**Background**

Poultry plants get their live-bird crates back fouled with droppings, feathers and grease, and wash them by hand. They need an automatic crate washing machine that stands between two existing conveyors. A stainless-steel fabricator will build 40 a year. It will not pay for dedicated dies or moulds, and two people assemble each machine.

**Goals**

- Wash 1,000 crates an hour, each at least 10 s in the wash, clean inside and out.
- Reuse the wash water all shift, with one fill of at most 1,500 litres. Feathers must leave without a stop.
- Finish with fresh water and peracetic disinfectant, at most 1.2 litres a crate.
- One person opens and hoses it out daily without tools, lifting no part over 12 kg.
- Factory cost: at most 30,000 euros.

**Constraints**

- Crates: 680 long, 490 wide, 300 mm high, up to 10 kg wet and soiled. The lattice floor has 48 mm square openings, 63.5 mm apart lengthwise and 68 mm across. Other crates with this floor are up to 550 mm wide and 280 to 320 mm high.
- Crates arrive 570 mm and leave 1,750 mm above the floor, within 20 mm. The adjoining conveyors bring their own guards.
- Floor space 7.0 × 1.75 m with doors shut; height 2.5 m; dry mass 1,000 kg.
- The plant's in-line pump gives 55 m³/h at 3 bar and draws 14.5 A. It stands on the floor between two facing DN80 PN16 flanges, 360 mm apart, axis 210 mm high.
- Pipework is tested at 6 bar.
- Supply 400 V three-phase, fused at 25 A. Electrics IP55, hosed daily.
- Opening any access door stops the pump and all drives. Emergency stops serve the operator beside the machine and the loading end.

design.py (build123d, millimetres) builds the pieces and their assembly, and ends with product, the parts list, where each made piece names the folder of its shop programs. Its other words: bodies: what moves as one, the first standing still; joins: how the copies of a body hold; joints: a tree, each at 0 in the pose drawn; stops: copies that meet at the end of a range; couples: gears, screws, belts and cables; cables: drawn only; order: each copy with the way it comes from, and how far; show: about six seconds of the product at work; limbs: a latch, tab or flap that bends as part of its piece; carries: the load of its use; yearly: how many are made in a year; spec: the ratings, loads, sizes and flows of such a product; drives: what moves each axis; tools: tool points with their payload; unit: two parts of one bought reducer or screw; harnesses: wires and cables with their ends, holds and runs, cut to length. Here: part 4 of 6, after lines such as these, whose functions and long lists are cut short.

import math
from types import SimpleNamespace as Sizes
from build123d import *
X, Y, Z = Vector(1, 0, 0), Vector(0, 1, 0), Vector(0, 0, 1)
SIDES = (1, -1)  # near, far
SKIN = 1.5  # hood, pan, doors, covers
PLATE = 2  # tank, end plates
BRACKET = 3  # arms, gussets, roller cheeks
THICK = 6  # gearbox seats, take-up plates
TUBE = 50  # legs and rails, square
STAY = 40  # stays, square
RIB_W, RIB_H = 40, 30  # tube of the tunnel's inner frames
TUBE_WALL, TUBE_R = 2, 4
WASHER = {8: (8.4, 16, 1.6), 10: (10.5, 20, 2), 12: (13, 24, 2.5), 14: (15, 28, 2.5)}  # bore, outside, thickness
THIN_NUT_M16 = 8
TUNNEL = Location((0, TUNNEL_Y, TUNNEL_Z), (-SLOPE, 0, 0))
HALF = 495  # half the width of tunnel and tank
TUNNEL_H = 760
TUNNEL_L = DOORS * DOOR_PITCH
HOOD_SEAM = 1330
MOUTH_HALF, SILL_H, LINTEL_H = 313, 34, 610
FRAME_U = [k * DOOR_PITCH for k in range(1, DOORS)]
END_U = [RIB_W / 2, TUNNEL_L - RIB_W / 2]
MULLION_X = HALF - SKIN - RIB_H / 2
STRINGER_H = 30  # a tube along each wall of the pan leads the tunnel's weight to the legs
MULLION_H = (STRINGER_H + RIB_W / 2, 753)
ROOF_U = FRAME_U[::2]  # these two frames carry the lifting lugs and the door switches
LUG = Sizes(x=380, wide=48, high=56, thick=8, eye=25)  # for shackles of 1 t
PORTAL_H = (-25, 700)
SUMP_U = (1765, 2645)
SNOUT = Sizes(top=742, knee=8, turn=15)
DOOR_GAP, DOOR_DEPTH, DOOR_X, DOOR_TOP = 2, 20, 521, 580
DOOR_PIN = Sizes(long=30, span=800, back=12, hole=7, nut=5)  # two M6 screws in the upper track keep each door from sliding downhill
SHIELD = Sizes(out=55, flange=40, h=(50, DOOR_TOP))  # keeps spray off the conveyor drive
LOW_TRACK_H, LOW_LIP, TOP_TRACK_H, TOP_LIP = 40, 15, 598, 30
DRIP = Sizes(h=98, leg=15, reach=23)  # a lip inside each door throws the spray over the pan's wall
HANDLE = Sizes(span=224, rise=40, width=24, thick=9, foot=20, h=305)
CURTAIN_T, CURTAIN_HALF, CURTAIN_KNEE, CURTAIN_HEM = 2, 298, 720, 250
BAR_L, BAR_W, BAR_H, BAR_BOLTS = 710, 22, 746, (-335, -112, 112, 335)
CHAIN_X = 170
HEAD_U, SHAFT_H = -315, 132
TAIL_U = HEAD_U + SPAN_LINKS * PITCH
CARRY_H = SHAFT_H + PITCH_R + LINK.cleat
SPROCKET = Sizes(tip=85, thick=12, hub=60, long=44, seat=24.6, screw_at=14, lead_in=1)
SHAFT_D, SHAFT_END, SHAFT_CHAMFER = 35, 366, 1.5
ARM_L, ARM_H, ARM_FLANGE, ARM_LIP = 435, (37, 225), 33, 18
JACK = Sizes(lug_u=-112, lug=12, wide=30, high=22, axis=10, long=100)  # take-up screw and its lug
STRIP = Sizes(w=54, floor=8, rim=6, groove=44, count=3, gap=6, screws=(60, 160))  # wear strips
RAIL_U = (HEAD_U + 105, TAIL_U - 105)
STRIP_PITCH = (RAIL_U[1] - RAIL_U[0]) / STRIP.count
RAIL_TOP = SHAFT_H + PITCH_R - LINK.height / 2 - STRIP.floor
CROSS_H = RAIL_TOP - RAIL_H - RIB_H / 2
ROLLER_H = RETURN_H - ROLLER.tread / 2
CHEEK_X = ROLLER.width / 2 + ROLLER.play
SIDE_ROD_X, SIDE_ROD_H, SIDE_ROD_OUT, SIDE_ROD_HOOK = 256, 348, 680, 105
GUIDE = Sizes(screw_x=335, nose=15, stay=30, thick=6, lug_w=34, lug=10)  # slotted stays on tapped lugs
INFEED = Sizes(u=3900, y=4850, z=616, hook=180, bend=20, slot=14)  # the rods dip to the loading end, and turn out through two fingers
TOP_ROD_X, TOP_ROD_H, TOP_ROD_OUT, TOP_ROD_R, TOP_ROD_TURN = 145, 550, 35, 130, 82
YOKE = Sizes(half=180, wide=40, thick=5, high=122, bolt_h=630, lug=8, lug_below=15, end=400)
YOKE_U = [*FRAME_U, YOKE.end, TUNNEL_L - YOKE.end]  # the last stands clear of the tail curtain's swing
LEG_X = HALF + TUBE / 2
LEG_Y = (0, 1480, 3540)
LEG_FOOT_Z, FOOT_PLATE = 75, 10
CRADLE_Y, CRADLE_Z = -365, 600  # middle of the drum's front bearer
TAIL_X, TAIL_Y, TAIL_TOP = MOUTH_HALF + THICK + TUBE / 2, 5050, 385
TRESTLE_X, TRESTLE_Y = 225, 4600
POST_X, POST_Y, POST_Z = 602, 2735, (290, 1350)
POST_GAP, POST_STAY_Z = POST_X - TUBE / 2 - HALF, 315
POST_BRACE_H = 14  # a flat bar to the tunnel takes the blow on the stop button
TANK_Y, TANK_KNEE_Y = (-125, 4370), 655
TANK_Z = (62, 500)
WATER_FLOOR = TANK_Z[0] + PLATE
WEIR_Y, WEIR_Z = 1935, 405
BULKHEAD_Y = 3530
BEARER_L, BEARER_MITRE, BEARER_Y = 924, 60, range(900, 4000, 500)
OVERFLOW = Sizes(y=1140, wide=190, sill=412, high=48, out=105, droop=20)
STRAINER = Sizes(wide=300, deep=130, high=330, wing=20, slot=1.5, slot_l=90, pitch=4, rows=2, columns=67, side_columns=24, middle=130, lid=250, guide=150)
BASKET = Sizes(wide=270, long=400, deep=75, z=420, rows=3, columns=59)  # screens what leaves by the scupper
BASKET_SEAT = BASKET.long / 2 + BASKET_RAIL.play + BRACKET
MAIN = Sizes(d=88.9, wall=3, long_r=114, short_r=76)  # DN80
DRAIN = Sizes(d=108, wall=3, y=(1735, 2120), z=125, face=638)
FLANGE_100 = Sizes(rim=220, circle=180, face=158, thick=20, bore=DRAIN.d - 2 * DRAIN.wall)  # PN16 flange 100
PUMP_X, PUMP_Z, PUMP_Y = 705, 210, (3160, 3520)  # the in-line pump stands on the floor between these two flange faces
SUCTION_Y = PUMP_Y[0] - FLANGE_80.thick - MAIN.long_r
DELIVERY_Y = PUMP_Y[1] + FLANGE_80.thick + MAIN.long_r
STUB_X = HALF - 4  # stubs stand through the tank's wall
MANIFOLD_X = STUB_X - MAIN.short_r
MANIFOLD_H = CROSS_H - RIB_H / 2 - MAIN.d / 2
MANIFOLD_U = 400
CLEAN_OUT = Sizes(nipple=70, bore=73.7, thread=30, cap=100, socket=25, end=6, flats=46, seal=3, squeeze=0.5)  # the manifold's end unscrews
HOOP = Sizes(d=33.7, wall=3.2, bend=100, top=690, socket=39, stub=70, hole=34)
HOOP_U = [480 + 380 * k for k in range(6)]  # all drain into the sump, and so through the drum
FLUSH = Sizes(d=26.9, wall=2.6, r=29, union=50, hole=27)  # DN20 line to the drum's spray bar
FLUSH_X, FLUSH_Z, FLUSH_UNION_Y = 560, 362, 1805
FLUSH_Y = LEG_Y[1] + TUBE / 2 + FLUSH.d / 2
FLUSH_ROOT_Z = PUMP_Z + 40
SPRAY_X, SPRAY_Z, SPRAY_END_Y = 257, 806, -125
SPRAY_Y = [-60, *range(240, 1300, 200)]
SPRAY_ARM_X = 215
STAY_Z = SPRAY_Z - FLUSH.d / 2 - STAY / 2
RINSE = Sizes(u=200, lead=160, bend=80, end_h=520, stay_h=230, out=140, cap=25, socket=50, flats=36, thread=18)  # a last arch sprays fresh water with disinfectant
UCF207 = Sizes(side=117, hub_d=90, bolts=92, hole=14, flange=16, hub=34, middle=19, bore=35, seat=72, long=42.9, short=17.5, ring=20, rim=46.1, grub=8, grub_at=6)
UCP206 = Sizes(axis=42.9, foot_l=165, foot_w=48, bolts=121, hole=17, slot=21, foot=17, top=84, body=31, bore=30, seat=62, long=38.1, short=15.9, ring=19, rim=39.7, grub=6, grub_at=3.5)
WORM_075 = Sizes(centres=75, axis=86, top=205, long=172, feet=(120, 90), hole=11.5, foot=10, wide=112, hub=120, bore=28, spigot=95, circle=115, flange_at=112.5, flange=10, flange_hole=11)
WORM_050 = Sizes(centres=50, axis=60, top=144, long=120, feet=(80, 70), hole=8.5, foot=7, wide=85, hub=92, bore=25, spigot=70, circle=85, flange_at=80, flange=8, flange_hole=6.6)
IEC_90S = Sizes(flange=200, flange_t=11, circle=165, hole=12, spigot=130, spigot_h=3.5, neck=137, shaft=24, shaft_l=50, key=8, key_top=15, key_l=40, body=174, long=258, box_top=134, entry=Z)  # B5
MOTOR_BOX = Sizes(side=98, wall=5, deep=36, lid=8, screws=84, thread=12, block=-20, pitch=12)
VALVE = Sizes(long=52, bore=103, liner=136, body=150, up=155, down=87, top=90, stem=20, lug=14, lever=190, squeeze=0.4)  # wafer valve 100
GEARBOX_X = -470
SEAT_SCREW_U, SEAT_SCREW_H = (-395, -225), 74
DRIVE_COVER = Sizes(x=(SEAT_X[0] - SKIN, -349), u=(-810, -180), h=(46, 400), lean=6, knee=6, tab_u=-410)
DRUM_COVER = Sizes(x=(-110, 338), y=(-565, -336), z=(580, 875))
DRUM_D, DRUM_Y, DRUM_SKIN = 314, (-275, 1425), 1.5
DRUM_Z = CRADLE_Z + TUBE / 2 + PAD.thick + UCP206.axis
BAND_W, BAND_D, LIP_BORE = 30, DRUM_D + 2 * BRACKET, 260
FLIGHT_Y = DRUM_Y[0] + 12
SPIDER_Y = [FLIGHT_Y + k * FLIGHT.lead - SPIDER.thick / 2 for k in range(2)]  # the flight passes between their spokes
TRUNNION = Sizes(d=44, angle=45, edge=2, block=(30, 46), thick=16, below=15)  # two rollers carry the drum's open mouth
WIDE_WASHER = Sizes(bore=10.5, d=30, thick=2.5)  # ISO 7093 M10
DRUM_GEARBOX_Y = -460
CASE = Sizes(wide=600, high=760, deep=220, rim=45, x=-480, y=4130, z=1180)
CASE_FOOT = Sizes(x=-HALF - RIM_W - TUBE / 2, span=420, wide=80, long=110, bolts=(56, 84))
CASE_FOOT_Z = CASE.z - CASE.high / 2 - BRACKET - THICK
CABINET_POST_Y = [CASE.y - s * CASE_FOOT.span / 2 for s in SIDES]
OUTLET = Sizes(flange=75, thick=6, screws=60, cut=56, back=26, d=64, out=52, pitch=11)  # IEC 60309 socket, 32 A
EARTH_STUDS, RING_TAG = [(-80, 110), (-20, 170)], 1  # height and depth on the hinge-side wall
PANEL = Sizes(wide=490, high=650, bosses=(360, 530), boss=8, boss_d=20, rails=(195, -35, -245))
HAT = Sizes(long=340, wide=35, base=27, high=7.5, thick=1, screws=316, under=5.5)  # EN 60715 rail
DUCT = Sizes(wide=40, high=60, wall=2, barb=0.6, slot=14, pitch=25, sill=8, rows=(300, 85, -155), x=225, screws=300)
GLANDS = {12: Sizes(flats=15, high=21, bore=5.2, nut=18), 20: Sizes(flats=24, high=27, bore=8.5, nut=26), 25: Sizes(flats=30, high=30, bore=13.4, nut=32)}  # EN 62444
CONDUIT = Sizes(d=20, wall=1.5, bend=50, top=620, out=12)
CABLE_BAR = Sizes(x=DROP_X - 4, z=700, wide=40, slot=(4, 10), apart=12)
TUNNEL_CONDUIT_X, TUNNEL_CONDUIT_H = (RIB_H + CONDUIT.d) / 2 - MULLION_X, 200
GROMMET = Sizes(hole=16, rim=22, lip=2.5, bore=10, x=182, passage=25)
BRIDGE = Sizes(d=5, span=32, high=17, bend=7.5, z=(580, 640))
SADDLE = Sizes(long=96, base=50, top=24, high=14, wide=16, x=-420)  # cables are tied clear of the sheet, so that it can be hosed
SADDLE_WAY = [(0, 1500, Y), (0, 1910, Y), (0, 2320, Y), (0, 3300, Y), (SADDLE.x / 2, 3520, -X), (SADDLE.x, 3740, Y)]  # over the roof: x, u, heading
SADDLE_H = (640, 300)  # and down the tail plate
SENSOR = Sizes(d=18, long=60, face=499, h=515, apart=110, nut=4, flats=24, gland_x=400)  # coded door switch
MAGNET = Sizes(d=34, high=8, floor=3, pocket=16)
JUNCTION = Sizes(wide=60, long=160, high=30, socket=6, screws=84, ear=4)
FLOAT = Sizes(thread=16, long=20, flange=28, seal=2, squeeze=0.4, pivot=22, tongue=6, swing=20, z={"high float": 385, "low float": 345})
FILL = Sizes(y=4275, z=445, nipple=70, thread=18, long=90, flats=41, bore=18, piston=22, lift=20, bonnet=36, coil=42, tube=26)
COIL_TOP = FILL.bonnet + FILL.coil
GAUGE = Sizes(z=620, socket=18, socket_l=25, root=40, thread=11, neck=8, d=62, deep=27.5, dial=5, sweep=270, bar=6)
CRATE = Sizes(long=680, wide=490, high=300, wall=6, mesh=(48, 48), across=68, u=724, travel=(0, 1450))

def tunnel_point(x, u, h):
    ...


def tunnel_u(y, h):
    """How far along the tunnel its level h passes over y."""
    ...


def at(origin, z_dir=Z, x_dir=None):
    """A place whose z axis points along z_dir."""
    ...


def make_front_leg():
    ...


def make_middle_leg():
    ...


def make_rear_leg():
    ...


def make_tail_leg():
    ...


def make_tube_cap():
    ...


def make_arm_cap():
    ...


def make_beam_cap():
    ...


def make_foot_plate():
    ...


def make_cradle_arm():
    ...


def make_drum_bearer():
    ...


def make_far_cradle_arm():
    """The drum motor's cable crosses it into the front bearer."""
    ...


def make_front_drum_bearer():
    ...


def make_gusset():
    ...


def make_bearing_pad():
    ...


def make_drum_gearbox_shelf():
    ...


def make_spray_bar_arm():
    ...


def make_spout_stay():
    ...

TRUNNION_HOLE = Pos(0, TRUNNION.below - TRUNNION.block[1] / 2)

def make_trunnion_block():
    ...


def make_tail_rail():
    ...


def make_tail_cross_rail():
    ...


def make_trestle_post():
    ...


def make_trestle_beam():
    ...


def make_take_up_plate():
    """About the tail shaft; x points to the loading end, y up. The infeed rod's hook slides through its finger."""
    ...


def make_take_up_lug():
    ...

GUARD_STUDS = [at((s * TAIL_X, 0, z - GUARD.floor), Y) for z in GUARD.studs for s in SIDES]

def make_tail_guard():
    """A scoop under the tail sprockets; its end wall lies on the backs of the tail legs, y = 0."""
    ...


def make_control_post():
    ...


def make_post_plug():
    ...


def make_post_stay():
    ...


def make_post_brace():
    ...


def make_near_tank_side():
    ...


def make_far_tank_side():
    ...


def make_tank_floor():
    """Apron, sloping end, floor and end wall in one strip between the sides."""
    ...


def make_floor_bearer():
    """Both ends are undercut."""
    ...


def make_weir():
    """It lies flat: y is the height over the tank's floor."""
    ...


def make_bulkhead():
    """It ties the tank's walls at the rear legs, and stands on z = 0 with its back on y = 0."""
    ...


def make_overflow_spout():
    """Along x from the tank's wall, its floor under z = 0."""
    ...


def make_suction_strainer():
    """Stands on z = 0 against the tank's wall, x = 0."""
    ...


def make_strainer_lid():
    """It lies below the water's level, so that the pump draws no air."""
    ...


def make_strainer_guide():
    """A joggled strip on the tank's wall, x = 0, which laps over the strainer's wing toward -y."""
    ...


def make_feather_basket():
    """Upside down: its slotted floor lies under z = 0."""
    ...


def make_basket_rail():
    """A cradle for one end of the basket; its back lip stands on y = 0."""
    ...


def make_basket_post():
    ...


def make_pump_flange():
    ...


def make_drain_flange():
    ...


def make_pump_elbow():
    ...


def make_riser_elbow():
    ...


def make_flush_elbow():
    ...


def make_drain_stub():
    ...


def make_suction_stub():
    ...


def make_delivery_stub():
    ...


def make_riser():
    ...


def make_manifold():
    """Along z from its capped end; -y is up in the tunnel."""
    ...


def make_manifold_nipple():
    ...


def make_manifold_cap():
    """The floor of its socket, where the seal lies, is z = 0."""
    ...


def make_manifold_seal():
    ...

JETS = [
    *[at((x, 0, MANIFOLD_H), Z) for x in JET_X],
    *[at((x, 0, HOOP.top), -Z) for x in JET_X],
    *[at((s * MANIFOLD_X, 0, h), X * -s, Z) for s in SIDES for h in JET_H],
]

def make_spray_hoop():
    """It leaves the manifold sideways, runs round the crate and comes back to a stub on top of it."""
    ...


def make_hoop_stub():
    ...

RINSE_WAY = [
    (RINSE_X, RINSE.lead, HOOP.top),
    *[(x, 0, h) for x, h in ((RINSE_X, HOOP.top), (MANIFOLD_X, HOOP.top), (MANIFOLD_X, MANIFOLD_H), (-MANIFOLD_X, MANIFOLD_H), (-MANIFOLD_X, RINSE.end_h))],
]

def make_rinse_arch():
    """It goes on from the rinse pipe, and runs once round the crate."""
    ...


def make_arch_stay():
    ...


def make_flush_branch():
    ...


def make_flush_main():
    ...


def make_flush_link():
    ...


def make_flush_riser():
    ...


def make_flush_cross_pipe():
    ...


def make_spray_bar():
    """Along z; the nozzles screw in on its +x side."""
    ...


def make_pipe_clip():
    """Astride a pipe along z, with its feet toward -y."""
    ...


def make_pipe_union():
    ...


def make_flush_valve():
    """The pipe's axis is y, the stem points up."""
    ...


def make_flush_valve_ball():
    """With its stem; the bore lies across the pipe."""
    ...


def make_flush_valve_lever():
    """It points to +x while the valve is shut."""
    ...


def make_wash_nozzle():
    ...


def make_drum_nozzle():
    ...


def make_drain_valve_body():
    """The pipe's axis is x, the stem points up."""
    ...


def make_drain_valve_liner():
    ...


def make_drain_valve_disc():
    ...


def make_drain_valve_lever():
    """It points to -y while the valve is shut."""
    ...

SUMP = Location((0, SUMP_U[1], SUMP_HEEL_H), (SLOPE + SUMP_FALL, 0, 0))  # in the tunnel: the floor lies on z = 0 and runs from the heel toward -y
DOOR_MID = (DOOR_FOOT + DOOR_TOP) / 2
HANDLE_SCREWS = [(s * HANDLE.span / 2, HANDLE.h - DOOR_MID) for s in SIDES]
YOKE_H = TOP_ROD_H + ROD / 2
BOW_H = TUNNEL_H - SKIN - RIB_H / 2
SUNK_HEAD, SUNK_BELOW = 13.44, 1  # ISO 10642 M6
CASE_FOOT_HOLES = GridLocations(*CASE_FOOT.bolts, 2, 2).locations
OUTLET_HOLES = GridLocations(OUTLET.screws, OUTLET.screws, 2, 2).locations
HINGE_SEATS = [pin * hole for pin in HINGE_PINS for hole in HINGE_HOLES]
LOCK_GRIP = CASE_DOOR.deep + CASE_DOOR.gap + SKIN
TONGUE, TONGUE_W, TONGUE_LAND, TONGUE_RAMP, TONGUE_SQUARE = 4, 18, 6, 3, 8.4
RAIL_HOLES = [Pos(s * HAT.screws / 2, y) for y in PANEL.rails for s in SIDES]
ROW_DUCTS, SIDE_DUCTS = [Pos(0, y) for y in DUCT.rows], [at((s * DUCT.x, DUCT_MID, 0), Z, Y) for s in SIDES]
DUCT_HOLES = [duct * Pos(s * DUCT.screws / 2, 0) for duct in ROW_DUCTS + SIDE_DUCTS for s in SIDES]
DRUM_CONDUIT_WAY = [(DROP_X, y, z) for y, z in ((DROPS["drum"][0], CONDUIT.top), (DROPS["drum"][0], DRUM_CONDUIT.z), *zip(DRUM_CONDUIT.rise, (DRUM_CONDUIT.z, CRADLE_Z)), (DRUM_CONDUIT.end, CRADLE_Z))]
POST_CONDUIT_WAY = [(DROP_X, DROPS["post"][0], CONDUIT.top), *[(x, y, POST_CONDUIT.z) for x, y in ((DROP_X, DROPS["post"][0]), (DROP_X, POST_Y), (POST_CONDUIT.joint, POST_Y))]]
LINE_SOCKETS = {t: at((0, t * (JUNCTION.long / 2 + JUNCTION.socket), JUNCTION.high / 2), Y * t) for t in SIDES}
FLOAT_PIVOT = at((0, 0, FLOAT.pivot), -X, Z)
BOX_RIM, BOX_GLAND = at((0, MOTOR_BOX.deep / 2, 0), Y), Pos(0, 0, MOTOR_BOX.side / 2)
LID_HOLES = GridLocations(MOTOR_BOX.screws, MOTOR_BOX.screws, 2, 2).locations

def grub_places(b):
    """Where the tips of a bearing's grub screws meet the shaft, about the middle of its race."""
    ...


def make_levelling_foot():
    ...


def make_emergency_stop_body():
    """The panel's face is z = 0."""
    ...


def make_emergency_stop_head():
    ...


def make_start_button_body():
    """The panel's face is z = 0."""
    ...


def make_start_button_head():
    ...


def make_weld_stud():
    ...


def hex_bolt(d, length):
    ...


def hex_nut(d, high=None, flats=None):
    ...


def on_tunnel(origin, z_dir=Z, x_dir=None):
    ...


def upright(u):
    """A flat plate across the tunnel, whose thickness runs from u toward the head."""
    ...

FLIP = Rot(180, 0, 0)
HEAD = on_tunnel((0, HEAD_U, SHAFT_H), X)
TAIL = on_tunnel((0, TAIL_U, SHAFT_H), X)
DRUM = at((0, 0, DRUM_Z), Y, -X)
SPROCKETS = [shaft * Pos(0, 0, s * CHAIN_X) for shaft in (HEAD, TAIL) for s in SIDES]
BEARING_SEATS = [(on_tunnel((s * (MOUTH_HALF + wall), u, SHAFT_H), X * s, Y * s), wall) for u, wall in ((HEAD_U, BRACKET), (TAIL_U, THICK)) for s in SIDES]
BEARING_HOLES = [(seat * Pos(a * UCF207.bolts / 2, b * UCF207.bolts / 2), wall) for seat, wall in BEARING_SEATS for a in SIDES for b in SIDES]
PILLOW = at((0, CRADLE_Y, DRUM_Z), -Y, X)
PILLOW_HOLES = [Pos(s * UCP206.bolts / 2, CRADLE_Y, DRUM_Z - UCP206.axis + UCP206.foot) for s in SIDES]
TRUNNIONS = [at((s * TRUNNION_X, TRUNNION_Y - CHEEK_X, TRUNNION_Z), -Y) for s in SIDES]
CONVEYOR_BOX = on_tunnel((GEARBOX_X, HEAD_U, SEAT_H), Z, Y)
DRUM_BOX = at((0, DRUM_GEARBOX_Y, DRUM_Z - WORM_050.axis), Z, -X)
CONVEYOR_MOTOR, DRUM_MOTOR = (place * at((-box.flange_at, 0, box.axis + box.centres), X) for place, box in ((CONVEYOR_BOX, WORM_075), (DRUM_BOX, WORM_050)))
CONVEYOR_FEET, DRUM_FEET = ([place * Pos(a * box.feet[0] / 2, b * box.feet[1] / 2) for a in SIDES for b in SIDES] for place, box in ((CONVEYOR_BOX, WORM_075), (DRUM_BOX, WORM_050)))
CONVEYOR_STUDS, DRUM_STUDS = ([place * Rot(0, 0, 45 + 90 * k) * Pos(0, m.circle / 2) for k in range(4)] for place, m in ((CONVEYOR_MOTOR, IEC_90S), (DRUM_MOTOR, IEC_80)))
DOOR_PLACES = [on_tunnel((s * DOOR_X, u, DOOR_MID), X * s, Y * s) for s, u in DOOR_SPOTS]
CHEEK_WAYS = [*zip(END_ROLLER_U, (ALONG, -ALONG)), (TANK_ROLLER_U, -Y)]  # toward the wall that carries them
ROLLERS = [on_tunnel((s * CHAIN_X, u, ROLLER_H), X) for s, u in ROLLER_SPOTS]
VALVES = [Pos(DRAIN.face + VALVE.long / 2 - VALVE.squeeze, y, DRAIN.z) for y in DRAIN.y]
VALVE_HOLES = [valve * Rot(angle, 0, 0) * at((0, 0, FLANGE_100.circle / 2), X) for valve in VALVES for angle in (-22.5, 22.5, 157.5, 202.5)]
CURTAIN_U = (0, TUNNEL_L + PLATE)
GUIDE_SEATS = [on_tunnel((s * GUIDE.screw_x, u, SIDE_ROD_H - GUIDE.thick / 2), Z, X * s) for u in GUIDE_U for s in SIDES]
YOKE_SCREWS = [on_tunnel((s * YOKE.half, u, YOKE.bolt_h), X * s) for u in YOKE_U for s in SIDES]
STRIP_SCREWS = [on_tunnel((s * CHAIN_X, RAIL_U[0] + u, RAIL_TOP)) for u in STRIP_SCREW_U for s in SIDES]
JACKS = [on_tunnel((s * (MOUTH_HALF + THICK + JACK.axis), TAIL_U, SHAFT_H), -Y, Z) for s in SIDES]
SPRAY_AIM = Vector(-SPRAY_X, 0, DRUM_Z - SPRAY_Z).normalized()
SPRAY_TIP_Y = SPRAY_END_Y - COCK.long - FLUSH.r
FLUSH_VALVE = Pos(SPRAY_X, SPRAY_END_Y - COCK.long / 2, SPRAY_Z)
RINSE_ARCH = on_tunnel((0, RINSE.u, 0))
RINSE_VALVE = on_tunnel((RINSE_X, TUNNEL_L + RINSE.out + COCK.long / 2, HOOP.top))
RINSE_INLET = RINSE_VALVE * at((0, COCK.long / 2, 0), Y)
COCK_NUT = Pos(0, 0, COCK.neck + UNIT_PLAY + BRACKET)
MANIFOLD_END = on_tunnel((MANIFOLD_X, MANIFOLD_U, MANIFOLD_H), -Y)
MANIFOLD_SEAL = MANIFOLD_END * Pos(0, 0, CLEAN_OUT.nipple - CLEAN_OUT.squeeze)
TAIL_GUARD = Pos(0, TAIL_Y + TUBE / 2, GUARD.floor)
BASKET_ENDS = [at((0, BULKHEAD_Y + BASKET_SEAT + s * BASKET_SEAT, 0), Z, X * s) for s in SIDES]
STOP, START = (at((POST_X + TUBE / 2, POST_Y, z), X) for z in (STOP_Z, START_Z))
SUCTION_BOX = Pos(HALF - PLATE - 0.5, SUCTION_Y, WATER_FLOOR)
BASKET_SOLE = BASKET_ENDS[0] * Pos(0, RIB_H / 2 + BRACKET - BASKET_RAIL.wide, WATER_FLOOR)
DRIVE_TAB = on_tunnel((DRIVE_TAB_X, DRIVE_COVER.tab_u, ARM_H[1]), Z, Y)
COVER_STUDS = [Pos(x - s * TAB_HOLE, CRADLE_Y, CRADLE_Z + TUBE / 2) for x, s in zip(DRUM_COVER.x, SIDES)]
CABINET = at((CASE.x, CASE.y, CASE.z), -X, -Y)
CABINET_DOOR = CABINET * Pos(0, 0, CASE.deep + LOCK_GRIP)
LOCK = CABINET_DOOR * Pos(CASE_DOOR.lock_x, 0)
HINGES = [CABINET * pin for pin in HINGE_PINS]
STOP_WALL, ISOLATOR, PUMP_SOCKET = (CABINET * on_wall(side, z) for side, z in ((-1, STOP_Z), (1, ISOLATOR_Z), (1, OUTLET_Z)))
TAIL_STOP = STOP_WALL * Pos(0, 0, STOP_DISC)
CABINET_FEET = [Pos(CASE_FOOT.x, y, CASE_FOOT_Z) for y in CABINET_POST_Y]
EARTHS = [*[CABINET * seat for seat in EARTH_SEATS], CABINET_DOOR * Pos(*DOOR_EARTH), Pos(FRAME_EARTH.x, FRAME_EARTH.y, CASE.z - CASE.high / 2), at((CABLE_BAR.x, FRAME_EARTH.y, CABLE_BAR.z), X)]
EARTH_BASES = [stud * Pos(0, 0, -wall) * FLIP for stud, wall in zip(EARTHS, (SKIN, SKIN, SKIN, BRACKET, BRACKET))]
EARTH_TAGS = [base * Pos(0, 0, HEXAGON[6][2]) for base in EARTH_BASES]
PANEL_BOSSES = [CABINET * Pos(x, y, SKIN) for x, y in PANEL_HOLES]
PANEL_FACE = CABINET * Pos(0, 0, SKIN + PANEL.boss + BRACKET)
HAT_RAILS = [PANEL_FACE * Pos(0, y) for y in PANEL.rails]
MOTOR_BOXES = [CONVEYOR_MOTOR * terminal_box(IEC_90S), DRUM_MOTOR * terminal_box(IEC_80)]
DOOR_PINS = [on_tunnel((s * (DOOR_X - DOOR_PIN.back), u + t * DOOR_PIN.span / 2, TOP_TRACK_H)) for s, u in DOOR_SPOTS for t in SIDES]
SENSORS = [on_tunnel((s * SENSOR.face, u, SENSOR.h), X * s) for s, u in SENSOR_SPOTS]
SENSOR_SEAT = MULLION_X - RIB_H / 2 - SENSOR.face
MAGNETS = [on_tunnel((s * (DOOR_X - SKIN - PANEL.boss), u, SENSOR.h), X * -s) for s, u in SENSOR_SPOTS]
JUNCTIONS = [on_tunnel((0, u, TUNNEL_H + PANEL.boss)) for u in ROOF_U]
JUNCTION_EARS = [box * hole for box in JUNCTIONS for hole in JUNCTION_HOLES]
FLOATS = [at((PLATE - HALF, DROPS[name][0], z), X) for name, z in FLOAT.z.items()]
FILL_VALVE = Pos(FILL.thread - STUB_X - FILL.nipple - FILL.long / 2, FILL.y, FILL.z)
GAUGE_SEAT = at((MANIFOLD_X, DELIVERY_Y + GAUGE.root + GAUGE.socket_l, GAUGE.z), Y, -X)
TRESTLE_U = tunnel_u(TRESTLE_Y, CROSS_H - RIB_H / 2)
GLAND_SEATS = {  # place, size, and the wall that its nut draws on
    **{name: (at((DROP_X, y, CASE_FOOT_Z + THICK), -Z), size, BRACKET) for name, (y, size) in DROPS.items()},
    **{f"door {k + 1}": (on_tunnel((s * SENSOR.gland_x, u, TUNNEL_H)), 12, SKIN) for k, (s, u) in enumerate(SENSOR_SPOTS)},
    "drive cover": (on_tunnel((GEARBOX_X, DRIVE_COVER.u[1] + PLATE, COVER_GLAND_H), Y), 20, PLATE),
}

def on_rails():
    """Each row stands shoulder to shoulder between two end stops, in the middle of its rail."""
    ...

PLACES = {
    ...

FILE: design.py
    "Trunnion block": [roller * Pos(0, 0, -CHEEK_X - TRUNNION.thick) * TRUNNION_HOLE.inverse() for roller in TRUNNIONS],
    "Gusset": [at((s * (LEG_X + TUBE / 2 - 2 * TUBE_R) + BRACKET / 2, LEG_Y[0] - TUBE / 2, CRADLE_Z + TUBE / 2), -X, -Y) for s in SIDES],
    "Bearing pad": [Pos(0, CRADLE_Y, CRADLE_Z + TUBE / 2)],
    "Drum gearbox shelf": [Pos(0, DRUM_GEARBOX_Y, DRUM_Z - WORM_050.axis - THICK)],
    "Spray bar arm": [at((SPRAY_ARM_X, LEG_Y[0], STAY_Z), X)],
    "Spout stay": [at((-HALF, LEG_Y[1], SNOUT.top + STAY / 2), X)],
    "Tail rail": [at((s * TAIL_X, TANK_Y[1], z), Y) for z in (TAIL_TOP - TUBE / 2, LEG_FOOT_Z + TUBE / 2) for s in SIDES],
    "Tail cross rail": [at((TUBE / 2 - TAIL_X, y, z), X) for y, z in ((TRESTLE_Y, TAIL_TOP - TUBE / 2), (TAIL_Y, LEG_FOOT_Z + TUBE / 2))],
    "Trestle post": [Pos(s * TRESTLE_X, TRESTLE_Y, TAIL_TOP) for s in SIDES],
    "Trestle beam": [on_tunnel((-TRESTLE_X - RIB_H / 2, TRESTLE_U, CROSS_H), X)],
    "Take-up plate": [at(tunnel_point(s * (MOUTH_HALF + THICK / 2) - THICK / 2, TAIL_U, SHAFT_H), X) for s in SIDES],
    "Take-up lug": [on_tunnel((s * (MOUTH_HALF + THICK + JACK.high / 2), TAIL_U + JACK.lug_u, SHAFT_H), Y, X * s) for s in SIDES],
    "Tail guard": [TAIL_GUARD],
    "Guard stud": [TAIL_GUARD * stud for stud in GUARD_STUDS],
    "Guard nut": [TAIL_GUARD * stud * Pos(0, 0, PLATE) for stud in GUARD_STUDS],
    "Control post": [Pos(POST_X, POST_Y, POST_Z[0])],
    "Post plug": [Pos(POST_X, POST_Y, POST_Z[1])],
    "Post stay": [at((HALF, POST_Y, POST_STAY_Z), X)],
    "Post brace": [on_tunnel((HALF + POST_GAP / 2, tunnel_u(POST_Y, POST_BRACE_H + THICK / 2), POST_BRACE_H))],
    "Emergency stop body": [STOP, TAIL_STOP],
    "Emergency stop head": [STOP, TAIL_STOP],
    "Emergency stop nut": [STOP * Pos(0, 0, -TUBE_WALL) * FLIP, STOP_WALL * Pos(0, 0, -SKIN) * FLIP],
    "Start button body": [START],
    "Start button head": [START],
    "Start button nut": [START * Pos(0, 0, -TUBE_WALL) * FLIP],
    # tank
    "Tank floor": [Pos()],
    "Near tank side": [Pos()],
    "Far tank side": [Pos()],
    "Floor bearer": [at((-BEARER_L / 2, y, TANK_Z[0] - RIB_H / 2), X) for y in BEARER_Y],
    "Weir": [at((0, WEIR_Y, WATER_FLOOR), -Y)],
    "Bulkhead": [Pos(0, BULKHEAD_Y, WATER_FLOOR)],
    "Overflow spout": [Location((HALF, OVERFLOW.y, OVERFLOW.sill), (0, OVERFLOW.droop, 0))],
    "Suction strainer": [SUCTION_BOX],
    "Strainer lid": [SUCTION_BOX * Pos(-STRAINER.deep / 2, 0, STRAINER.lid)],
    "Strainer guide": [at((HALF - PLATE, SUCTION_Y + s * (STRAINER.wide / 2 + STRAINER.wing - 3), WATER_FLOOR + STRAINER.guide / 2), Z * s) for s in SIDES],
    "Feather basket": [Pos(0, BULKHEAD_Y + BASKET_SEAT, BASKET.z) * FLIP],
    "Basket rail": [end * Pos(0, 0, BASKET.z - BRACKET) for end in BASKET_ENDS],
    "Basket post": [BASKET_SOLE * Pos(0, 0, PLATE)],
    "Drain stub": [at((STUB_X, y, DRAIN.z), X) for y in DRAIN.y],
    "Drain flange": [at((DRAIN.face, y, DRAIN.z), X) for y in DRAIN.y],
    "Drain valve body": VALVES,
    "Drain valve liner": VALVES,
    "Drain valve disc": VALVES,
    "Drain valve lever": VALVES,
    "Valve bolt": [hole * Pos(0, 0, VALVE.lug / 2) for hole in VALVE_HOLES],
    "Valve nut": [hole * Pos(0, 0, VALVE.squeeze - VALVE.long / 2 - FLANGE_100.thick) * FLIP for hole in VALVE_HOLES],
    # pipework
    "Suction stub": [at((STUB_X, SUCTION_Y, PUMP_Z), X)],
    "Delivery stub": [at((STUB_X, DELIVERY_Y, PUMP_Z), X)],
    "Pump elbow": [at((PUMP_X, SUCTION_Y, PUMP_Z), -X, Y), at((PUMP_X, DELIVERY_Y, PUMP_Z), -X, -Y)],
    "Pump flange": [at((PUMP_X, y, PUMP_Z), Y * s) for y, s in zip(PUMP_Y, SIDES)],
    "Riser elbow": [at((MANIFOLD_X, DELIVERY_Y, PUMP_Z), Z, X)],
    "Riser": [Pos(MANIFOLD_X, DELIVERY_Y, PUMP_Z + MAIN.short_r)],
    "Manifold": [on_tunnel((MANIFOLD_X, MANIFOLD_U, MANIFOLD_H), Y)],
    "Manifold nipple": [MANIFOLD_END],
    "Manifold seal": [MANIFOLD_SEAL],
    "Manifold cap": [MANIFOLD_SEAL * Pos(0, 0, CLEAN_OUT.seal)],
    "Hoop stub": [on_tunnel((MANIFOLD_X, u, MANIFOLD_H + HOOP.socket)) for u in HOOP_U],
    "Spray hoop": [on_tunnel((0, u, 0)) for u in HOOP_U],
    "Wash nozzle": [on_tunnel((0, u, 0)) * jet * Pos(0, 0, HOOP.d / 2) for u in HOOP_U for jet in JETS],
    "Flush branch": [Pos(FLUSH_X, DELIVERY_Y, FLUSH_ROOT_Z)],
    "Flush main": [at((FLUSH_X, FLUSH_UNION_Y + FLUSH.union, FLUSH_Z), Y)],
    "Flush link": [at((FLUSH_X, FLUSH_Y + FLUSH.r, FLUSH_Z), Y)],
    "Flush riser": [Pos(FLUSH_X, FLUSH_Y, FLUSH_Z + FLUSH.r)],
    "Flush cross pipe": [at((SPRAY_X + FLUSH.r, FLUSH_Y, SPRAY_Z), X)],
    "Spray bar": [at((SPRAY_X, SPRAY_END_Y, SPRAY_Z), Y, SPRAY_AIM)],
    "Flush elbow": [
        at((FLUSH_X, DELIVERY_Y, FLUSH_Z), -Z, -Y),
        at((FLUSH_X, FLUSH_Y, FLUSH_Z), Y, Z),
        at((FLUSH_X, FLUSH_Y, SPRAY_Z), -Z, -X),
        at((SPRAY_X, FLUSH_Y, SPRAY_Z), X, -Y),
        at((SPRAY_X, SPRAY_TIP_Y, SPRAY_Z), Y, -Z),
    ],
    "Pipe union": [at((FLUSH_X, FLUSH_UNION_Y, FLUSH_Z), Y), at((SPRAY_X, FLUSH_Y - FLUSH.r, SPRAY_Z), -Y)],
    "Pipe clip": [at((SPRAY_X, LEG_Y[0], SPRAY_Z), -Y), at((LEG_X, FLUSH_Y, SPRAY_Z), X, -Z)],
    "Flush valve": [FLUSH_VALVE],
    "Flush valve ball": [FLUSH_VALVE],
    "Flush valve lever": [FLUSH_VALVE],
    "Flush valve nut": [FLUSH_VALVE * COCK_NUT],
    "Rinse arch": [RINSE_ARCH],
    "Arch stay": [on_tunnel((s * MANIFOLD_X, 0, RINSE.stay_h), Y) for s in SIDES],
    "Arch cap": [RINSE_ARCH * Pos(RINSE_WAY[-1])],
    "Rinse nozzle": [RINSE_ARCH * jet * Pos(0, 0, FLUSH.d / 2) for jet in JETS],
    "Rinse pipe": [RINSE_ARCH * at(RINSE_WAY[0], Y)],
    "Rinse valve": [RINSE_VALVE],
    "Rinse valve ball": [RINSE_VALVE],
    "Rinse valve lever": [RINSE_VALVE],
    "Rinse valve nut": [RINSE_VALVE * COCK_NUT],
    "Rinse socket": [RINSE_INLET],
    "Drum nozzle": [at(Vector(SPRAY_X, y, SPRAY_Z) + SPRAY_AIM * (FLUSH.d / 2), SPRAY_AIM) for y in SPRAY_Y],
    # tunnel
    "Front pan": [TUNNEL],
    "Rear pan": [on_tunnel((0, SUMP_U[0], 0))],
    "Front hood": [TUNNEL],
    "Rear hood": [on_tunnel((0, HOOD_SEAM, 0))],
    "Head sill": [upright(0)],
    "Near head cheek": [upright(0)],
    "Far head cheek": [upright(0)],
    "Head lintel": [upright(0)],
    "Tail plate": [upright(TUNNEL_L + PLATE)],
    "Stringer": [on_tunnel((s * MULLION_X, 0, STRINGER_H), Y) for s in SIDES],
    "Lifting lug": [on_tunnel((s * LUG.x, u, TUNNEL_H - SKIN), -Y) for u in ROOF_U for s in SIDES],
    "Mullion": [on_tunnel((s * MULLION_X, u, MULLION_H[0])) for u in sorted(FRAME_U + END_U) for s in SIDES],
    "Portal post": [on_tunnel((s * (MOUTH_HALF + RIB_H / 2), u, PORTAL_H[0])) for u in END_U for s in SIDES],
    "Cross tube": [on_tunnel((RIB_H / 2 - MULLION_X, u, h), X) for h, row in ((CROSS_H, FRAME_U), (BOW_H, YOKE_U)) for u in row],
    "Portal tube": [on_tunnel((-MOUTH_HALF, u, CROSS_H), X) for u in END_U],
    "Near sump side": [TUNNEL * SUMP],
    "Far sump side": [TUNNEL * SUMP],
    "Sump floor": [TUNNEL * SUMP],
    "Sump front": [upright(SUMP_U[0])],
    "Sump back": [upright(SUMP_U[1] + SKIN)],
    "Lower door track": [on_tunnel((s * HALF, TUNNEL_L / 2, LOW_TRACK_H), Z, X * s) for s in SIDES],
    "Upper door track": [on_tunnel((s * HALF, TUNNEL_L / 2, TOP_TRACK_H), -Z, X * s) for s in SIDES],
    "Splash shield": [on_tunnel((-DOOR_X, 0, SHIELD.h[0]))],
    "Door pin nut": DOOR_PINS,
    "Door pin": [nut * Pos(0, 0, DOOR_PIN.nut) for nut in DOOR_PINS],
    "Door": DOOR_PLACES,
    "Drip lip": [door * at((0, DRIP.h - DOOR_MID, -SKIN), -Z, -X) for door in DOOR_PLACES],
    "Door handle": [door * Pos(0, HANDLE.h - DOOR_MID) for door in DOOR_PLACES],
    "Handle screw": [door * Pos(x, y, -SKIN) * FLIP for door in DOOR_PLACES for x, y in HANDLE_SCREWS],
    "Curtain": [on_tunnel((0, u, 0)) for u in CURTAIN_U],
    "Curtain bar": [on_tunnel((0, -PLATE, BAR_H), -Y), *[on_tunnel((0, u + CURTAIN_T, BAR_H), Y) for u in CURTAIN_U]],
    "Curtain bolt": [on_tunnel((x, u, BAR_H), -Y) for u in (-PLATE - BRACKET, TUNNEL_L) for x in BAR_BOLTS],
    "Curtain nut": [on_tunnel((x, u + CURTAIN_T + BRACKET, BAR_H), Y) for u in CURTAIN_U for x in BAR_BOLTS],
    # guides
    "Near side rod": [on_tunnel((SIDE_ROD_X, 0, SIDE_ROD_H))],
    "Far side rod": [on_tunnel((-SIDE_ROD_X, -SIDE_ROD_OUT, SIDE_ROD_H), Y)],
    "Rod stay": GUIDE_SEATS,
    "Guide lug": GUIDE_SEATS,
    "Guide washer": [seat * Pos(0, 0, GUIDE.thick) for seat in GUIDE_SEATS],
    "Guide clamp screw": [seat * Pos(0, 0, GUIDE.thick + WASHER[8][2]) for seat in GUIDE_SEATS],
    "Near infeed rod": [Pos(SIDE_ROD_X, INFEED.y, INFEED.z)],
    "Far infeed rod": [Pos(-SIDE_ROD_X, INFEED.y, INFEED.z)],
    "Top rod": [on_tunnel((s * TOP_ROD_X, TUNNEL_L / 2, TOP_ROD_H)) for s in SIDES],
    "Hold-down yoke": [on_tunnel((0, u, YOKE_H)) for u in YOKE_U],
    "Yoke lug": [on_tunnel((s * (YOKE.half - YOKE.thick - YOKE.lug / 2), u, YOKE.bolt_h), X) for u in YOKE_U for s in SIDES],
    "Yoke washer": YOKE_SCREWS,
    "Yoke clamp screw": [seat * Pos(0, 0, WASHER[8][2]) for seat in YOKE_SCREWS],
    # conveyor
    "Near head arm": [TUNNEL],
    "Far head arm": [TUNNEL],
    "Gearbox seat": [TUNNEL],
    "Chain rail": [on_tunnel((s * CHAIN_X, RAIL_U[0], RAIL_TOP), Y) for s in SIDES],
    "Sprocket guard": [on_tunnel((s * CHAIN_X, HEAD_U, SHAFT_H)) for s in SIDES],
    "Wear strip": [on_tunnel((s * CHAIN_X, RAIL_U[0] + k * STRIP_PITCH, RAIL_TOP)) for k in range(STRIP.count) for s in SIDES],
    "Strip screw": [hole * Pos(0, 0, STRIP.floor - SUNK_BELOW) for hole in STRIP_SCREWS],
    "Strip nut": [hole * Pos(0, 0, -BRACKET) * FLIP for hole in STRIP_SCREWS],
    "Roller cheek": [at(tunnel_point(s * CHAIN_X + t * (CHEEK_X + BRACKET / 2), u, ROLLER_H), X, way) for u, way in CHEEK_WAYS for s in SIDES for t in SIDES],
    "Roller hanger": [on_tunnel((s * CHAIN_X + t * (CHEEK_X + BRACKET / 2), u, ROLLER_H), X, Z) for u in FRAME_U for s in SIDES for t in SIDES],
    "Return roller": ROLLERS,
    "Roller sleeve": [roller * Pos(0, 0, -CHEEK_X) for roller in ROLLERS + TRUNNIONS],
    "Roller bolt": [roller * Pos(0, 0, CHEEK_X + BRACKET) for roller in ROLLERS],
    "Roller nut": [roller * Pos(0, 0, -CHEEK_X - BRACKET) * FLIP for roller in ROLLERS],
    "Head shaft": [HEAD],
    "Tail shaft": [TAIL],
    "Sprocket": SPROCKETS,
    "Sprocket hub": SPROCKETS,
    "Sprocket key": SPROCKETS,
    "Sprocket set screw": [hub * at((-SHAFT_D / 2 - 12, 0, SPROCKET.screw_at), -X) for hub in SPROCKETS],
    "Flange bearing": [seat for seat, wall in BEARING_SEATS],
    "Flange bearing ring": [seat * Pos(0, 0, UCF207.middle) for seat, wall in BEARING_SEATS],
    "Flange bearing grub": [seat * Pos(0, 0, UCF207.middle) * tip * Pos(0, 0, UCF207.grub) for seat, wall in BEARING_SEATS for tip in grub_places(UCF207)],
    "Bearing bolt": [hole * Pos(0, 0, UCF207.flange) for hole, wall in BEARING_HOLES],
    "Bearing washer": [hole * Pos(0, 0, -wall) * FLIP for hole, wall in BEARING_HOLES],
    "Bearing nut": [hole * Pos(0, 0, -wall - WASHER[12][2]) * FLIP for hole, wall in BEARING_HOLES],
    "Chain": SPROCKETS[:2],
    "Take-up screw": [jack * Pos(0, 0, UCF207.side / 2 + JACK.long) for jack in JACKS],
    "Take-up lock nut": [jack * Pos(0, 0, -JACK.lug_u) for jack in JACKS],
    "Conveyor drive key": [HEAD * Pos(0, 0, GEARBOX_X)],
    "Conveyor gearbox": [CONVEYOR_BOX],
    "Conveyor gearbox output": [CONVEYOR_BOX],
    "Conveyor gearbox worm": [CONVEYOR_BOX],
    "Conveyor motor": [CONVEYOR_MOTOR],
    "Conveyor motor cowl": [CONVEYOR_MOTOR],
    "Conveyor motor shaft": [CONVEYOR_MOTOR],
    "Conveyor motor bolt": [hole * Pos(0, 0, WORM_075.flange) for hole in CONVEYOR_STUDS],
    "Conveyor motor nut": [hole * Pos(0, 0, -IEC_90S.flange_t) * FLIP for hole in CONVEYOR_STUDS],
    "Seat washer": [hole * Pos(0, 0, -THICK) * FLIP for hole in CONVEYOR_FEET],
    "Seat bolt": [hole * Pos(0, 0, -THICK - WASHER[10][2]) * FLIP for hole in CONVEYOR_FEET],
    "Seat nut": [hole * Pos(0, 0, WORM_075.foot) for hole in CONVEYOR_FEET],
    "Drive cover": [TUNNEL],
    "Drive cover face": [TUNNEL],
    "Drive cover back": [on_tunnel((sum(DRIVE_COVER.x) / 2, DRIVE_COVER.u[1], sum(DRIVE_COVER.h) / 2), Y)],
    "Cover tab": [on_tunnel((DRIVE_COVER.x[1], DRIVE_COVER.tab_u, ARM_H[1])), *[at((x, CRADLE_Y, CRADLE_Z + TUBE / 2), Z, X * -s) for x, s in zip(DRUM_COVER.x, SIDES)]],
    "Drive cover screw": [*[on_tunnel((DRIVE_COVER.x[0], u, SEAT_SCREW_H), -X) for u in SEAT_SCREW_U], DRIVE_TAB * Pos(0, 0, SKIN)],
    "Drive cover nut": [DRIVE_TAB * Pos(0, 0, -BRACKET) * FLIP],
    "Crate": [on_tunnel((0, CRATE.u, CARRY_H))],
    # drum screen
    "Drum shaft": [DRUM],
    "Drum skin": [DRUM * Pos(0, 0, DRUM_Y[0])],
    "Drum band": [DRUM * Pos(0, 0, y) for y in (DRUM_Y[0], DRUM_Y[1] - BAND_W)],
    "Drum lip": [DRUM * Pos(0, 0, DRUM_Y[1])],
    "Drum spider": [DRUM * Pos(0, 0, y) for y in SPIDER_Y],
    "Drum flight": [DRUM * Pos(0, 0, FLIGHT_Y)],
    "Drum roller": TRUNNIONS,
    "Trunnion washer": [roller * Pos(0, 0, CHEEK_X) for roller in TRUNNIONS],
    "Trunnion bolt": [roller * Pos(0, 0, CHEEK_X + WIDE_WASHER.thick) for roller in TRUNNIONS],
    "Pillow block": [PILLOW],
    "Pillow block ring": [PILLOW],
    "Pillow block grub": [PILLOW * tip * Pos(0, 0, UCP206.grub) for tip in grub_places(UCP206)],
    "Pillow block washer": PILLOW_HOLES,
    "Pillow block bolt": [hole * Pos(0, 0, WASHER[14][2]) for hole in PILLOW_HOLES],
    "Drum drive key": [DRUM * Pos(0, 0, DRUM_GEARBOX_Y)],
    "Drum gearbox": [DRUM_BOX],
    "Drum gearbox output": [DRUM_BOX],
    "Drum gearbox worm": [DRUM_BOX],
    "Drum motor": [DRUM_MOTOR],
    "Drum motor cowl": [DRUM_MOTOR],
    "Drum motor shaft": [DRUM_MOTOR],
    "Drum motor screw": [hole * Pos(0, 0, WORM_050.flange) for hole in DRUM_STUDS],
    "Shelf bolt": [hole * Pos(0, 0, -THICK) * FLIP for hole in DRUM_FEET],
    "Shelf nut": [hole * Pos(0, 0, WORM_050.foot) for hole in DRUM_FEET],
    "Drum cover": [Pos()],
    "Drum cover top": [Pos()],
    "Drum cover stud": COVER_STUDS,
    "Drum cover nut": [stud * Pos(0, 0, SKIN) for stud in COVER_STUDS],
    # cabinet
    "Cabinet post": [Pos(CASE_FOOT.x, y, POST_Z[0]) for y in CABINET_POST_Y],
    "Cabinet foot": CABINET_FEET,
    "Cabinet bolt": [foot * hole * FLIP for foot in CABINET_FEET for hole in CASE_FOOT_HOLES],
    "Cabinet nut": [foot * hole * Pos(0, 0, THICK + BRACKET) for foot in CABINET_FEET for hole in CASE_FOOT_HOLES],
    "Cabinet stay": [at((-HALF, y, TANK_Z[0]), Y, -X) for y in CABINET_POST_Y],
    "Cabinet shell": [CABINET],
    "Cabinet end": [CABINET * at((0, CASE.high / 2, CASE.deep / 2), Y)],
    "Gland plate": [Pos(CASE.x, CASE.y, CASE_FOOT_Z + THICK)],
    "Cabinet front": [CABINET * Pos(0, 0, CASE.deep)],
    "Cabinet door": [CABINET_DOOR],
    "Cabinet seal": [CABINET_DOOR * Pos(0, 0, -SKIN) * FLIP],
    "Hinge pin half": HINGES,
    "Hinge cap half": HINGES,
    "Hinge screw": [CABINET * seat * Pos(0, 0, BRACKET) for seat in HINGE_SEATS],
    "Lock body": [LOCK],
    "Lock spindle": [LOCK],
    "Lock tongue": [LOCK],
    "Lock screw": [LOCK * Pos(0, 0, -LOCK_GRIP - TONGUE) * FLIP],
    "Lock nut": [LOCK * Pos(0, 0, -SKIN) * FLIP],
    "Main switch": [ISOLATOR * Pos(0, 0, -SKIN) * FLIP],
    "Main switch plate": [ISOLATOR],
    "Main switch knob": [ISOLATOR],
    "Panel boss": [*PANEL_BOSSES, *[CABINET * seat * Pos(0, 0, -SKIN) * FLIP for seat in HINGE_SEATS], *[top * Pos(0, 0, -PANEL.boss) for top in JUNCTION_EARS + MAGNETS]],
    "Panel screw": [boss * Pos(0, 0, PANEL.boss + BRACKET) for boss in PANEL_BOSSES],
    "Mounting plate": [CABINET * Pos(0, 0, SKIN + PANEL.boss)],
    "Clinch nut": [PANEL_FACE * hole * Pos(0, 0, -BRACKET) * FLIP for hole in RAIL_HOLES + DUCT_HOLES],
    "Top hat rail": HAT_RAILS,
    "Rail screw": [rail * Pos(s * HAT.screws / 2, 0, HAT.thick) for rail in HAT_RAILS for s in SIDES],
    **on_rails(),

    "Row duct": [PANEL_FACE * duct for duct in ROW_DUCTS],
    "Row duct lid": [PANEL_FACE * duct for duct in ROW_DUCTS],
    "Side duct": [PANEL_FACE * duct for duct in SIDE_DUCTS],
    "Side duct lid": [PANEL_FACE * duct for duct in SIDE_DUCTS],
    "Duct screw": [PANEL_FACE * hole * Pos(0, 0, DUCT.wall) for hole in DUCT_HOLES],
    "Stop disc": [STOP_WALL],
    "Pump socket": [PUMP_SOCKET],
    "Socket screw": [PUMP_SOCKET * hole * Pos(0, 0, OUTLET.thick) for hole in OUTLET_HOLES],
    "Socket nut": [PUMP_SOCKET * hole * Pos(0, 0, -SKIN) * FLIP for hole in OUTLET_HOLES],
    "Earth stud": EARTHS,
    "Earth base nut": EARTH_BASES,
    "Earth nut": [tag * Pos(0, 0, RING_TAG) for tag in EARTH_TAGS],
    # cable ways
    "Cable bar": [at((CABLE_BAR.x, CASE.y, CABLE_BAR.z), -X, -Y)],
    "Tunnel conduit": [on_tunnel((TUNNEL_CONDUIT_X, -CONDUIT.out, TUNNEL_CONDUIT_H), Y)],
    "Drum conduit": [Pos()],
    "Post conduit": [Pos()],
    "Swan neck": [Pos()],
    "Conduit bush": [
        *[on_tunnel((TUNNEL_CONDUIT_X, u, TUNNEL_CONDUIT_H), Y * s) for u, s in zip((TUNNEL_L + CONDUIT.out, -CONDUIT.out), SIDES)],
        at(DRUM_CONDUIT_WAY[0]), at(DRUM_CONDUIT_WAY[-1], -Y), at(POST_CONDUIT_WAY[0]),
    ],
    "Grommet": [at((-LEG_X - TUBE / 2, CRADLE_Y, CRADLE_Z), -X), Pos(GROMMET.x, CRADLE_Y, CRADLE_Z + TUBE / 2)],
    "Cable saddle": [*[on_tunnel((x, u, TUNNEL_H), Z, way) for x, u, way in SADDLE_WAY], *[on_tunnel((SADDLE.x, TUNNEL_L + PLATE, h), Y, -Z) for h in SADDLE_H]],
    "Tie bridge": [at((CASE_FOOT.x + TUBE / 2, CABINET_POST_Y[0], z), X) for z in BRIDGE.z],
    **{f"Gland M{size}": [place for place, own, wall in GLAND_SEATS.values() if own == size] for size in GLANDS},
    **{f"Gland nut M{size}": [place * Pos(0, 0, -wall) * FLIP for place, own, wall in GLAND_SEATS.values() if own == size] for size in GLANDS},
    "Motor gland": [box * BOX_GLAND for box in MOTOR_BOXES],
    "Motor box lid": [box * BOX_RIM for box in MOTOR_BOXES],
    "Lid screw": [box * BOX_RIM * hole * Pos(0, 0, MOTOR_BOX.lid) for box in MOTOR_BOXES for hole in LID_HOLES],
    # sensors and fresh water
    "Switch bracket": [on_tunnel((s * (MULLION_X - RIB_H / 2), u, SENSOR.h), X * -s) for u in ROOF_U for s in SIDES],
    "Door switch": SENSORS,
    "Switch front nut": [sensor * Pos(0, 0, SENSOR_SEAT) for sensor in SENSORS],
    "Switch back nut": [sensor * Pos(0, 0, SENSOR_SEAT - BRACKET) * FLIP for sensor in SENSORS],
    "Door magnet": MAGNETS,
    "Magnet screw": [magnet * Pos(0, 0, MAGNET.floor) for magnet in MAGNETS],
    "Junction box": JUNCTIONS,
    "Junction screw": [ear * Pos(0, 0, JUNCTION.ear) for ear in JUNCTION_EARS],
    "Bridging plug": [JUNCTIONS[0] * LINE_SOCKETS[-1]],
    "Float switch": FLOATS,
    "Float": [stem * FLOAT_PIVOT * Rot(0, 0, -FLOAT.swing) for stem in FLOATS],
    "Float seal": FLOATS,
    "Float nut": [stem * Pos(0, 0, -PLATE) * FLIP for stem in FLOATS],
    "Fill nipple": [at((-STUB_X, FILL.y, FILL.z), -X)],
    "Fill valve": [FILL_VALVE],
    "Fill valve piston": [FILL_VALVE],
    "Fill valve coil": [FILL_VALVE],
    "Fill valve nut": [FILL_VALVE * Pos(0, 0, COIL_TOP)],
    "Gauge socket": [GAUGE_SEAT * Pos(0, 0, -GAUGE.socket_l)],
    "Pressure gauge": [GAUGE_SEAT],
    "Gauge dial": [GAUGE_SEAT],
    "Gauge pointer": [GAUGE_SEAT],
}


def placed(name, piece):
    return [place * piece for place in PLACES[name]]


if __name__ == "__main__":
    assembly = Compound(children=[
        *placed("Front leg", make_front_leg()),  # Front leg
        *placed("Middle leg", make_middle_leg()),  # Middle leg
        *placed("Rear leg", make_rear_leg()),  # Rear leg
        *placed("Tail leg", make_tail_leg()),  # Tail leg
        *placed("Tube cap", make_tube_cap()),  # Tube cap
        *placed("Arm cap", make_arm_cap()),  # Arm cap
        *placed("Beam cap", make_beam_cap()),  # Beam cap
        *placed("Foot plate", make_foot_plate()),  # Foot plate
        *placed("Levelling foot", make_levelling_foot()),  # Levelling foot
        *placed("Foot lock nut", hex_nut(16, THIN_NUT_M16)),  # Foot lock nut
        *placed("Cradle arm", make_cradle_arm()),  # Cradle arm
        *placed("Far cradle arm", make_far_cradle_arm()),  # Far cradle arm
        *placed("Front drum bearer", make_front_drum_bearer()),  # Front drum bearer
        *placed("Drum bearer", make_drum_bearer()),  # Drum bearer
        *placed("Trunnion block", make_trunnion_block()),  # Trunnion block
        *placed("Gusset", make_gusset()),  # Gusset
        *placed("Bearing pad", make_bearing_pad()),  # Bearing pad
        *placed("Drum gearbox shelf", make_drum_gearbox_shelf()),  # Drum gearbox shelf
        *placed("Spray bar arm", make_spray_bar_arm()),  # Spray bar arm
        *placed("Spout stay", make_spout_stay()),  # Spout stay
        *placed("Tail rail", make_tail_rail()),  # Tail rail
        *placed("Tail cross rail", make_tail_cross_rail()),  # Tail cross rail
        *placed("Trestle post", make_trestle_post()),  # Trestle post
        *placed("Trestle beam", make_trestle_beam()),  # Trestle beam
        *placed("Take-up plate", make_take_up_plate()),  # Take-up plate
        *placed("Take-up lug", make_take_up_lug()),  # Take-up lug
        *placed("Tail guard", make_tail_guard()),  # Tail guard
        *placed("Guard stud", make_weld_stud()),  # Guard stud
        *placed("Guard nut", hex_nut(6)),  # Guard nut
        *placed("Control post", make_control_post()),  # Control post
        *placed("Post plug", make_post_plug()),  # Post plug
        *placed("Post stay", make_post_stay()),  # Post stay
        *placed("Post brace", make_post_brace()),  # Post brace
        *placed("Emergency stop body", make_emergency_stop_body()),  # Emergency stop body
        *placed("Emergency stop head", make_emergency_stop_head()),  # Emergency stop head
        *placed("Emergency stop nut", hex_nut(22, 5, 27)),  # Emergency stop nut
        *placed("Start button body", make_start_button_body()),  # Start button body
        *placed("Start button head", make_start_button_head()),  # Start button head
        *placed("Start button nut", hex_nut(19, 3, 22)),  # Start button nut
        *placed("Tank floor", make_tank_floor()),  # Tank floor
        *placed("Near tank side", make_near_tank_side()),  # Near tank side
        *placed("Far tank side", make_far_tank_side()),  # Far tank side
        *placed("Floor bearer", make_floor_bearer()),  # Floor bearer
        *placed("Weir", make_weir()),  # Weir
        *placed("Bulkhead", make_bulkhead()),  # Bulkhead
        *placed("Overflow spout", make_overflow_spout()),  # Overflow spout
        *placed("Suction strainer", make_suction_strainer()),  # Suction strainer
        *placed("Strainer lid", make_strainer_lid()),  # Strainer lid
        *placed("Strainer guide", make_strainer_guide()),  # Strainer guide
        *placed("Feather basket", make_feather_basket()),  # Feather basket
        *placed("Basket rail", make_basket_rail()),  # Basket rail
        *placed("Basket post", make_basket_post()),  # Basket post
        *placed("Drain stub", make_drain_stub()),  # Drain stub
        *placed("Drain flange", make_drain_flange()),  # Drain flange
        *placed("Drain valve body", make_drain_valve_body()),  # Drain valve body
        *placed("Drain valve liner", make_drain_valve_liner()),  # Drain valve liner
        *placed("Drain valve disc", make_drain_valve_disc()),  # Drain valve disc
        *placed("Drain valve lever", make_drain_valve_lever()),  # Drain valve lever
        *placed("Valve bolt", hex_bolt(16, 70)),  # Valve bolt
        *placed("Valve nut", hex_nut(16)),  # Valve nut
        *placed("Suction stub", make_suction_stub()),  # Suction stub
        *placed("Delivery stub", make_delivery_stub()),  # Delivery stub
        *placed("Pump elbow", make_pump_elbow()),  # Pump elbow
        *placed("Pump flange", make_pump_flange()),  # Pump flange
        *placed("Riser elbow", make_riser_elbow()),  # Riser elbow
        *placed("Riser", make_riser()),  # Riser
        *placed("Manifold", make_manifold()),  # Manifold
        *placed("Manifold nipple", make_manifold_nipple()),  # Manifold nipple
        *placed("Manifold seal", make_manifold_seal()),  # Manifold seal
        *placed("Manifold cap", make_manifold_cap()),  # Manifold cap
        *placed("Hoop stub", make_hoop_stub()),  # Hoop stub
        *placed("Spray hoop", make_spray_hoop()),  # Spray hoop
        *placed("Wash nozzle", make_wash_nozzle()),  # Wash nozzle
        *placed("Flush branch", make_flush_branch()),  # Flush branch
        *placed("Flush main", make_flush_main()),  # Flush main
        *placed("Flush link", make_flush_link()),  # Flush link
        *placed("Flush riser", make_flush_riser()),  # Flush riser
        *placed("Flush cross pipe", make_flush_cross_pipe()),  # Flush cross pipe
        *placed("Spray bar", make_spray_bar()),  # Spray bar
        *placed("Flush elbow", make_flush_elbow()),  # Flush elbow
        *placed("Pipe union", make_pipe_union()),  # Pipe union
        *placed("Flush valve", make_flush_valve()),  # Flush valve
        *placed("Flush valve ball", make_flush_valve_ball()),  # Flush valve ball
        *placed("Flush valve lever", make_flush_valve_lever()),  # Flush valve lever
        *placed("Flush valve nut", hex_nut(6)),  # Flush valve nut
        *placed("Pipe clip", make_pipe_clip()),  # Pipe clip
        *placed("Drum nozzle", make_drum_nozzle()),  # Drum nozzle
        *placed("Rinse arch", make_rinse_arch()),  # Rinse arch
        *placed("Arch stay", make_arch_stay()),  # Arch stay
